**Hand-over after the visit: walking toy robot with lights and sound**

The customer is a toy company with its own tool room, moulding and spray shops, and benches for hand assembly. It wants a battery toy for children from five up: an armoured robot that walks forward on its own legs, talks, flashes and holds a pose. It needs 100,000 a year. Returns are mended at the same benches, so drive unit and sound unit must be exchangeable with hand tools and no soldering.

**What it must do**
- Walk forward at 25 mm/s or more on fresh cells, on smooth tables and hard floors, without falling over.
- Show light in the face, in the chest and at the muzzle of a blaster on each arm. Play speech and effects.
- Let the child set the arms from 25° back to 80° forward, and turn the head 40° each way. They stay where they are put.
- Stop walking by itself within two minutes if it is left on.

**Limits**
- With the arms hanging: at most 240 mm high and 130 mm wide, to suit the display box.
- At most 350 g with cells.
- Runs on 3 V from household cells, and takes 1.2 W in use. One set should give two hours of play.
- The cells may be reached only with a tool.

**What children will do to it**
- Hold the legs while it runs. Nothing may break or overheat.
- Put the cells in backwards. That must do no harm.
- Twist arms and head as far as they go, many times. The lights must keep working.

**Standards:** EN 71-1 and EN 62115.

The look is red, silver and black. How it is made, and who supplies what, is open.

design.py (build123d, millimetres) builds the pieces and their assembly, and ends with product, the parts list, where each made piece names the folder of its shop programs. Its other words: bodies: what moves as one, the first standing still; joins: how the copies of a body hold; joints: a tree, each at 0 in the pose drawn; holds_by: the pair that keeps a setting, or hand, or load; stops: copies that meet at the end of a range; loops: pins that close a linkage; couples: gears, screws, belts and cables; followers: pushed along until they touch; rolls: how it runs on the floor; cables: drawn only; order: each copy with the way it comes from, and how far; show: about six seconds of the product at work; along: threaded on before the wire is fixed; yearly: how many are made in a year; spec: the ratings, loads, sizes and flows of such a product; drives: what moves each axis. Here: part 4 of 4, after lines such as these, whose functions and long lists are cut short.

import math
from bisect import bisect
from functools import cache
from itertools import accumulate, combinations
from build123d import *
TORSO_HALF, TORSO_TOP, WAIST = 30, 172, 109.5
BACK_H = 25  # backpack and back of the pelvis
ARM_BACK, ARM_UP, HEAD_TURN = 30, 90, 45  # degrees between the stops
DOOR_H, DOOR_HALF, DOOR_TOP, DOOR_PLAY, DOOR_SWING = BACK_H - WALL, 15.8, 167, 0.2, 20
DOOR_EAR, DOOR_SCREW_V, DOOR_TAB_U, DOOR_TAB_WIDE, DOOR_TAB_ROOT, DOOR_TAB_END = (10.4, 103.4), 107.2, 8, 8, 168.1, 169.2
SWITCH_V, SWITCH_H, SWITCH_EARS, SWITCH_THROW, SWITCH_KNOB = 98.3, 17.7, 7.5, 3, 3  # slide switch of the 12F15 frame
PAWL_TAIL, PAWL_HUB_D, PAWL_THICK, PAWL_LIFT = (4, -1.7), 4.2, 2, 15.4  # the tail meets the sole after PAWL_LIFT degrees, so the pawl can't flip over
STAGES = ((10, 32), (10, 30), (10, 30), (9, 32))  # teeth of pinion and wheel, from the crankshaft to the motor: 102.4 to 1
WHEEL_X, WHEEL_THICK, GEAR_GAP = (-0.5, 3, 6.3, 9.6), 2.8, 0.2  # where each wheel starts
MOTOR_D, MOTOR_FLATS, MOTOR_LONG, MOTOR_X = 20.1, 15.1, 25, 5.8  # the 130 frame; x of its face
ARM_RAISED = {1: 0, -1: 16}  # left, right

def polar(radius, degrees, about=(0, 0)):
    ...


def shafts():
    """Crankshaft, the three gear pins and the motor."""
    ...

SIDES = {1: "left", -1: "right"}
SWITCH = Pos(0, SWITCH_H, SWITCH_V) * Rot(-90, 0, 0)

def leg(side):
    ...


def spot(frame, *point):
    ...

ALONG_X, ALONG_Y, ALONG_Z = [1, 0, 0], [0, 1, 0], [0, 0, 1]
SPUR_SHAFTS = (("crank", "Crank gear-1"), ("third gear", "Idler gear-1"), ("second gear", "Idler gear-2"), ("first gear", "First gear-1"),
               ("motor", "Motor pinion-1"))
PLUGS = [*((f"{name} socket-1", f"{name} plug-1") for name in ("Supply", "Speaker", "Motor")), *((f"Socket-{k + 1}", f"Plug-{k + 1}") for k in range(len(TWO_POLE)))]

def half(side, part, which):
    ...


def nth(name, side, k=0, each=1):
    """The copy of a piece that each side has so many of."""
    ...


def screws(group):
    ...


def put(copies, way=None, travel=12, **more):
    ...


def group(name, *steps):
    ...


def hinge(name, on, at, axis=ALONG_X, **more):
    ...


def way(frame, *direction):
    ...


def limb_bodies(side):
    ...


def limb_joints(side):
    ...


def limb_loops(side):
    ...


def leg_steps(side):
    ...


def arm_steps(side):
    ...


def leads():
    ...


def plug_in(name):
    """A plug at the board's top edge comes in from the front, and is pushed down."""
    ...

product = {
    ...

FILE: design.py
    "bodies": {"frame": ["Torso back-1"], "crank": ["Crankshaft-1", "Clutch plate-1", "Clutch spring-1", "Crank gear-1", "Crank-1", "Crank-2"],
               **{name: [copy] for name, copy in SPUR_SHAFTS[1:4]}, "motor": ["Motor rotor-1", "Motor pinion-1"],
               "head": ["Helmet front-1", "Helmet back-1", "Visor-1", "Visor lamp-1", "Left antenna-1", "Right antenna-1", "Friction ring-3",
                        *screws("head")], "switch": ["Switch slider-1"], **limb_bodies(1), **limb_bodies(-1)},
    "joins": [*([copy, "Crankshaft-1", "press"] for copy in ("Clutch plate-1", "Crank-1", "Crank-2")), ["Motor pinion-1", "Motor rotor-1", "press"],
              ["Motor capacitor-1", "Motor-1", "solder"], ["Fuse-1", "Switch-1", "solder"],
              *([socket, "Sound board-1", "solder"] for socket, _ in PLUGS), *([plug, socket, "press"] for socket, plug in PLUGS),
              *([f"Hip rod-{k}", "Gear case-1", "press"] for k in (1, 2)), *([f"Hip clip-{k}", "Hip rod-1", "snap"] for k in (1, 2)),
              *([copy, "Torso back-1", "stake"] for copy in ("End contact-1", "End contact-2", "Bridge contact-1")),  # their tags are bent over
              ["Door insert-1", "Torso back-1", "press"],  # it is set in hot, and the melt fills its knurl
              *([nth("Blaster tip", side), half(side, "blaster", h), "glue"] for side in SIDES for h in ("outer", "inner")),
              ["Cell spring-1", "End contact-1", "solder"], ["Cell spring-2", "Bridge contact-1", "solder"],
              ["Retaining washer-1", "Door screw-1", "press"],
              ["Visor-1", "Helmet front-1", "glue"], ["Visor lamp-1", "Visor-1", "glue"], ["Chest lamp-1", "Torso front-1", "glue"],
              ["Chest lens-1", "Torso front-1", "glue"],
              *([f"Blaster lamp-{k}", f"Blaster tip-{k}", "glue"] for k in (1, 2)),
              *([f"Tyre-{k + 1}", f"Roller-{k // 2 + 1}", "press"] for k in range(8))],
    # Hips, links and ankles have no stops: the crank's throw sets their range
    "joints": [*(hinge(name, "frame", [x, *at]) for (name, _), x, at in zip(SPUR_SHAFTS, (0, *WHEEL_X[1:], MOTOR_X), shafts())), *limb_joints(1),
               *limb_joints(-1),
               hinge("head", "frame", [0, 0, TORSO_TOP], ALONG_Z, range=[-HEAD_TURN, HEAD_TURN], holds_by=["Friction ring-3", "Torso front-1"]),
               {"name": "switch", "type": "slide", "on": "frame", "moves": "switch", "at": spot(SWITCH), "axis": [-1, 0, 0],
                "range": [0, SWITCH_THROW], "holds_by": ["Switch slider-1", "Switch-1"]}],
    "stops": [*({"joint": f"{s} arm", "at": end - ARM_RAISED[side], "between": [half(side, "arm", "inner"), "Torso back-1"]}
                for side, s in SIDES.items() for end in (-ARM_BACK, ARM_UP)),
              *({"joint": f"{s} pawl", "at": -PAWL_LIFT, "between": [nth("Pawl", side), nth("Sole", side)]} for side, s in SIDES.items()),
              *({"joint": "head", "at": end, "between": ["Helmet front-1", "Torso front-1"]} for end in (-HEAD_TURN, HEAD_TURN)),
              *({"joint": "switch", "at": end, "between": ["Switch slider-1", "Switch-1"]} for end in (0, SWITCH_THROW))],
    "loops": [*limb_loops(1), *limb_loops(-1)],
    "couples": [{"follows": fast[0], "drive": slow[0], "ratio": -wheel / pinion, "between": [fast[1], slow[1]]}
                for slow, fast, (pinion, wheel) in zip(SPUR_SHAFTS, SPUR_SHAFTS[1:], STAGES)],
    "followers": [{"joint": f"{s} pawl", "between": [nth("Pawl", side), nth("Roller", side, 0, 2)], "toward": 1} for side, s in SIDES.items()],
    "rolls": {"along": [0, -1, 0],
              "wheels": [[f"{s} {end} roller", nth("Tyre", side, 2 * k, 4)] for side, s in SIDES.items() for k, end in enumerate(("toe", "heel"))]},
    # 0.76 mN m at 6400 rpm, through 102.4 to 1 at an efficiency of 0.65. The peak is the clutch's: the motor would stall at 0.16 N m on new cells,
    # and at 0.11 N m on spent ones (2.2 V). Gears, clutch, shafts and the levers' slots are greased
    "drives": [{"joint": "crank", "by": ["Motor-1", "Motor rotor-1"], "rated": 0.05, "peak": 0.075, "speed": 375}],
    # One rail: 3 V from two AA cells in series. It carries 0.45 A at work, 0.7 A at the clutch's clicks, and 1.15 A for the 20 ms of the motor's start.
    # The plus contact feeds the resettable fuse, which guards all leads against a short; then come the slide switch, which is the only stop,
    # and the supply plug (2 A). The minus lead runs straight to that plug. Every load has a keyed plug (1 A) on the board:
    # - motor, on a plug of three poles: transistor Q1, 0.25 A at work and 0.87 A at its start (2.85 ohm, behind 0.6 ohm of cells, fuse and leads); U1 switches it off after a minute
    # - speaker (Q3 on the voice chip's DAC, 0.15 A, and 0.3 A peak) and chest lamp: one plug of four poles, on leads long enough for the open shell
    # - visor's lamp, through the neck, and each blaster's, through its shoulder: outputs of U1, 11 mA each on new cells and 3 mA at 2.2 V
    # The last three pairs lie on their swivels' axes, and twist between the plug and a grip in the seam of head or arm. No sensors.
    "cables": leads(),
    # The friction rings are stretched over their flanges, and each lamp's leads are laid in before its shell is closed
    "order": [
        group("motor", put(["Motor-1", "Motor rotor-1"]), put("Motor pinion-1", ALONG_X, 8), put("Motor capacitor-1", ALONG_Z, 5)),
        group("crankshaft", put("Crankshaft-1"), put("Clutch spring-1", ALONG_X, 18), put("Crank gear-1", ALONG_X, 14), put("Clutch plate-1", ALONG_X, 18)),
        group("board", put("Sound board-1"), put([socket for socket, _ in PLUGS], ALONG_X, 5)),
        *leg_steps(1), *leg_steps(-1),
        group("chassis", put("Gear case-1"), put([f"Gear pin-{k}" for k in (1, 2, 3)], ALONG_X, 14), put(["Hip rod-1", "Hip rod-2"], ALONG_X, 26),
              put("@crankshaft", ALONG_X, 14), put("Idler gear-1", ALONG_X, 14), put("Idler gear-2", ALONG_X),
              put("@motor", ALONG_X, 40), put("First gear-1", ALONG_X), put("Gear cover-1", ALONG_X, 26), put(screws("gearbox"), (-1, 0, 0), 14),
              put("Crank-1", ALONG_X, 6), put("Crank-2", (-1, 0, 0), 6),
              put("@board", ALONG_X, 5), put(screws("board"), ALONG_X, 8), put("Motor plug-1", ALONG_Y, 5),
              put("@left leg", ALONG_X, 18), put("Hip clip-1", way(leg(1), 0, 1, 0)),
              put("@right leg", (-1, 0, 0), 18), put("Hip clip-2", way(leg(-1), 0, 1, 0))),
        *arm_steps(1), *arm_steps(-1),
        group("visor", put("Visor-1"), put("Visor lamp-1", ALONG_Y, 6)),
        group("head", put("Helmet front-1"), put("@visor", ALONG_Y, 26), put(["Left antenna-1", "Right antenna-1"], ALONG_Y),
              put("Helmet back-1", ALONG_Y), put(screws("head"), ALONG_Y, 22),
              put("Friction ring-3", in_place="opened")),
        group("breast", put("Torso front-1"), put("Chest lamp-1", ALONG_Y, 28), put("Chest lens-1", (0, -1, 0), 5), put("Chest plate-1", (0, -1, 0)),
              put("Speaker-1", ALONG_Y, 28), put(["Chest screw-1", "Chest screw-2"], ALONG_Y, 32)),
        group("minus contact", put("End contact-1"), put("Cell spring-1", ALONG_Z, 4)),
        group("bridge contact", put("Bridge contact-1"), put("Cell spring-2", (0, 0, -1), 4)),
        put("Torso back-1"), put("Door insert-1", ALONG_Y, 8),
        put("@minus contact", ALONG_Y, 24), put("End contact-2", ALONG_Y, 24), put("@bridge contact", ALONG_Y, 24),
        put(["Switch-1", "Switch slider-1"], (0, -1, 0), 30), put(["Switch screw-1", "Switch screw-2"], (0, -1, 0), 26),
        put("Fuse-1", (0, -1, 0), 16), put("@chassis", (0, -1, 0), 30), put("Supply plug-1", (0, -1, 0), 7),
        put("@right arm", (0, -1, 0), 30), plug_in("right"), put("@left arm", (0, -1, 0), 30), plug_in("left"),
        put("@head", (0, -1, 0), 30), plug_in("visor"), put("Speaker plug-1", (0, -1, 0), 6),
        put("@breast", (0, -1, 0), 45), put(screws("torso"), ALONG_Y, 28), put(["Cell-1", "Cell-2"], ALONG_Y, 20),
        put("Retaining washer-1", ALONG_Y, 6),
        put("Battery door-1", (0, *polar(1, DOOR_SWING - 90)), 16, turn={"at": [0, BACK_H, DOOR_TAB_ROOT], "axis": ALONG_X, "angle": DOOR_SWING}),
        put("Door screw-1", ALONG_Y, 8)],
    "show": [{"move": {"right arm": 50, "left arm": 45, "head": -25}, "seconds": 1.2},
             {"move": {"switch": SWITCH_THROW}, "light": True, "seconds": 0.4},
             {"move": {"crank": 1440, "roll": 112}, "light": True, "seconds": 3.9, "steady": True},
             {"move": {"right arm": 0, "left arm": 0, "head": 20}, "seconds": 1}],
    "spec": {"grams": 266, "size": [None, None, 215], "volts": 3, "watts": 1.2, "use": "toy"},
}
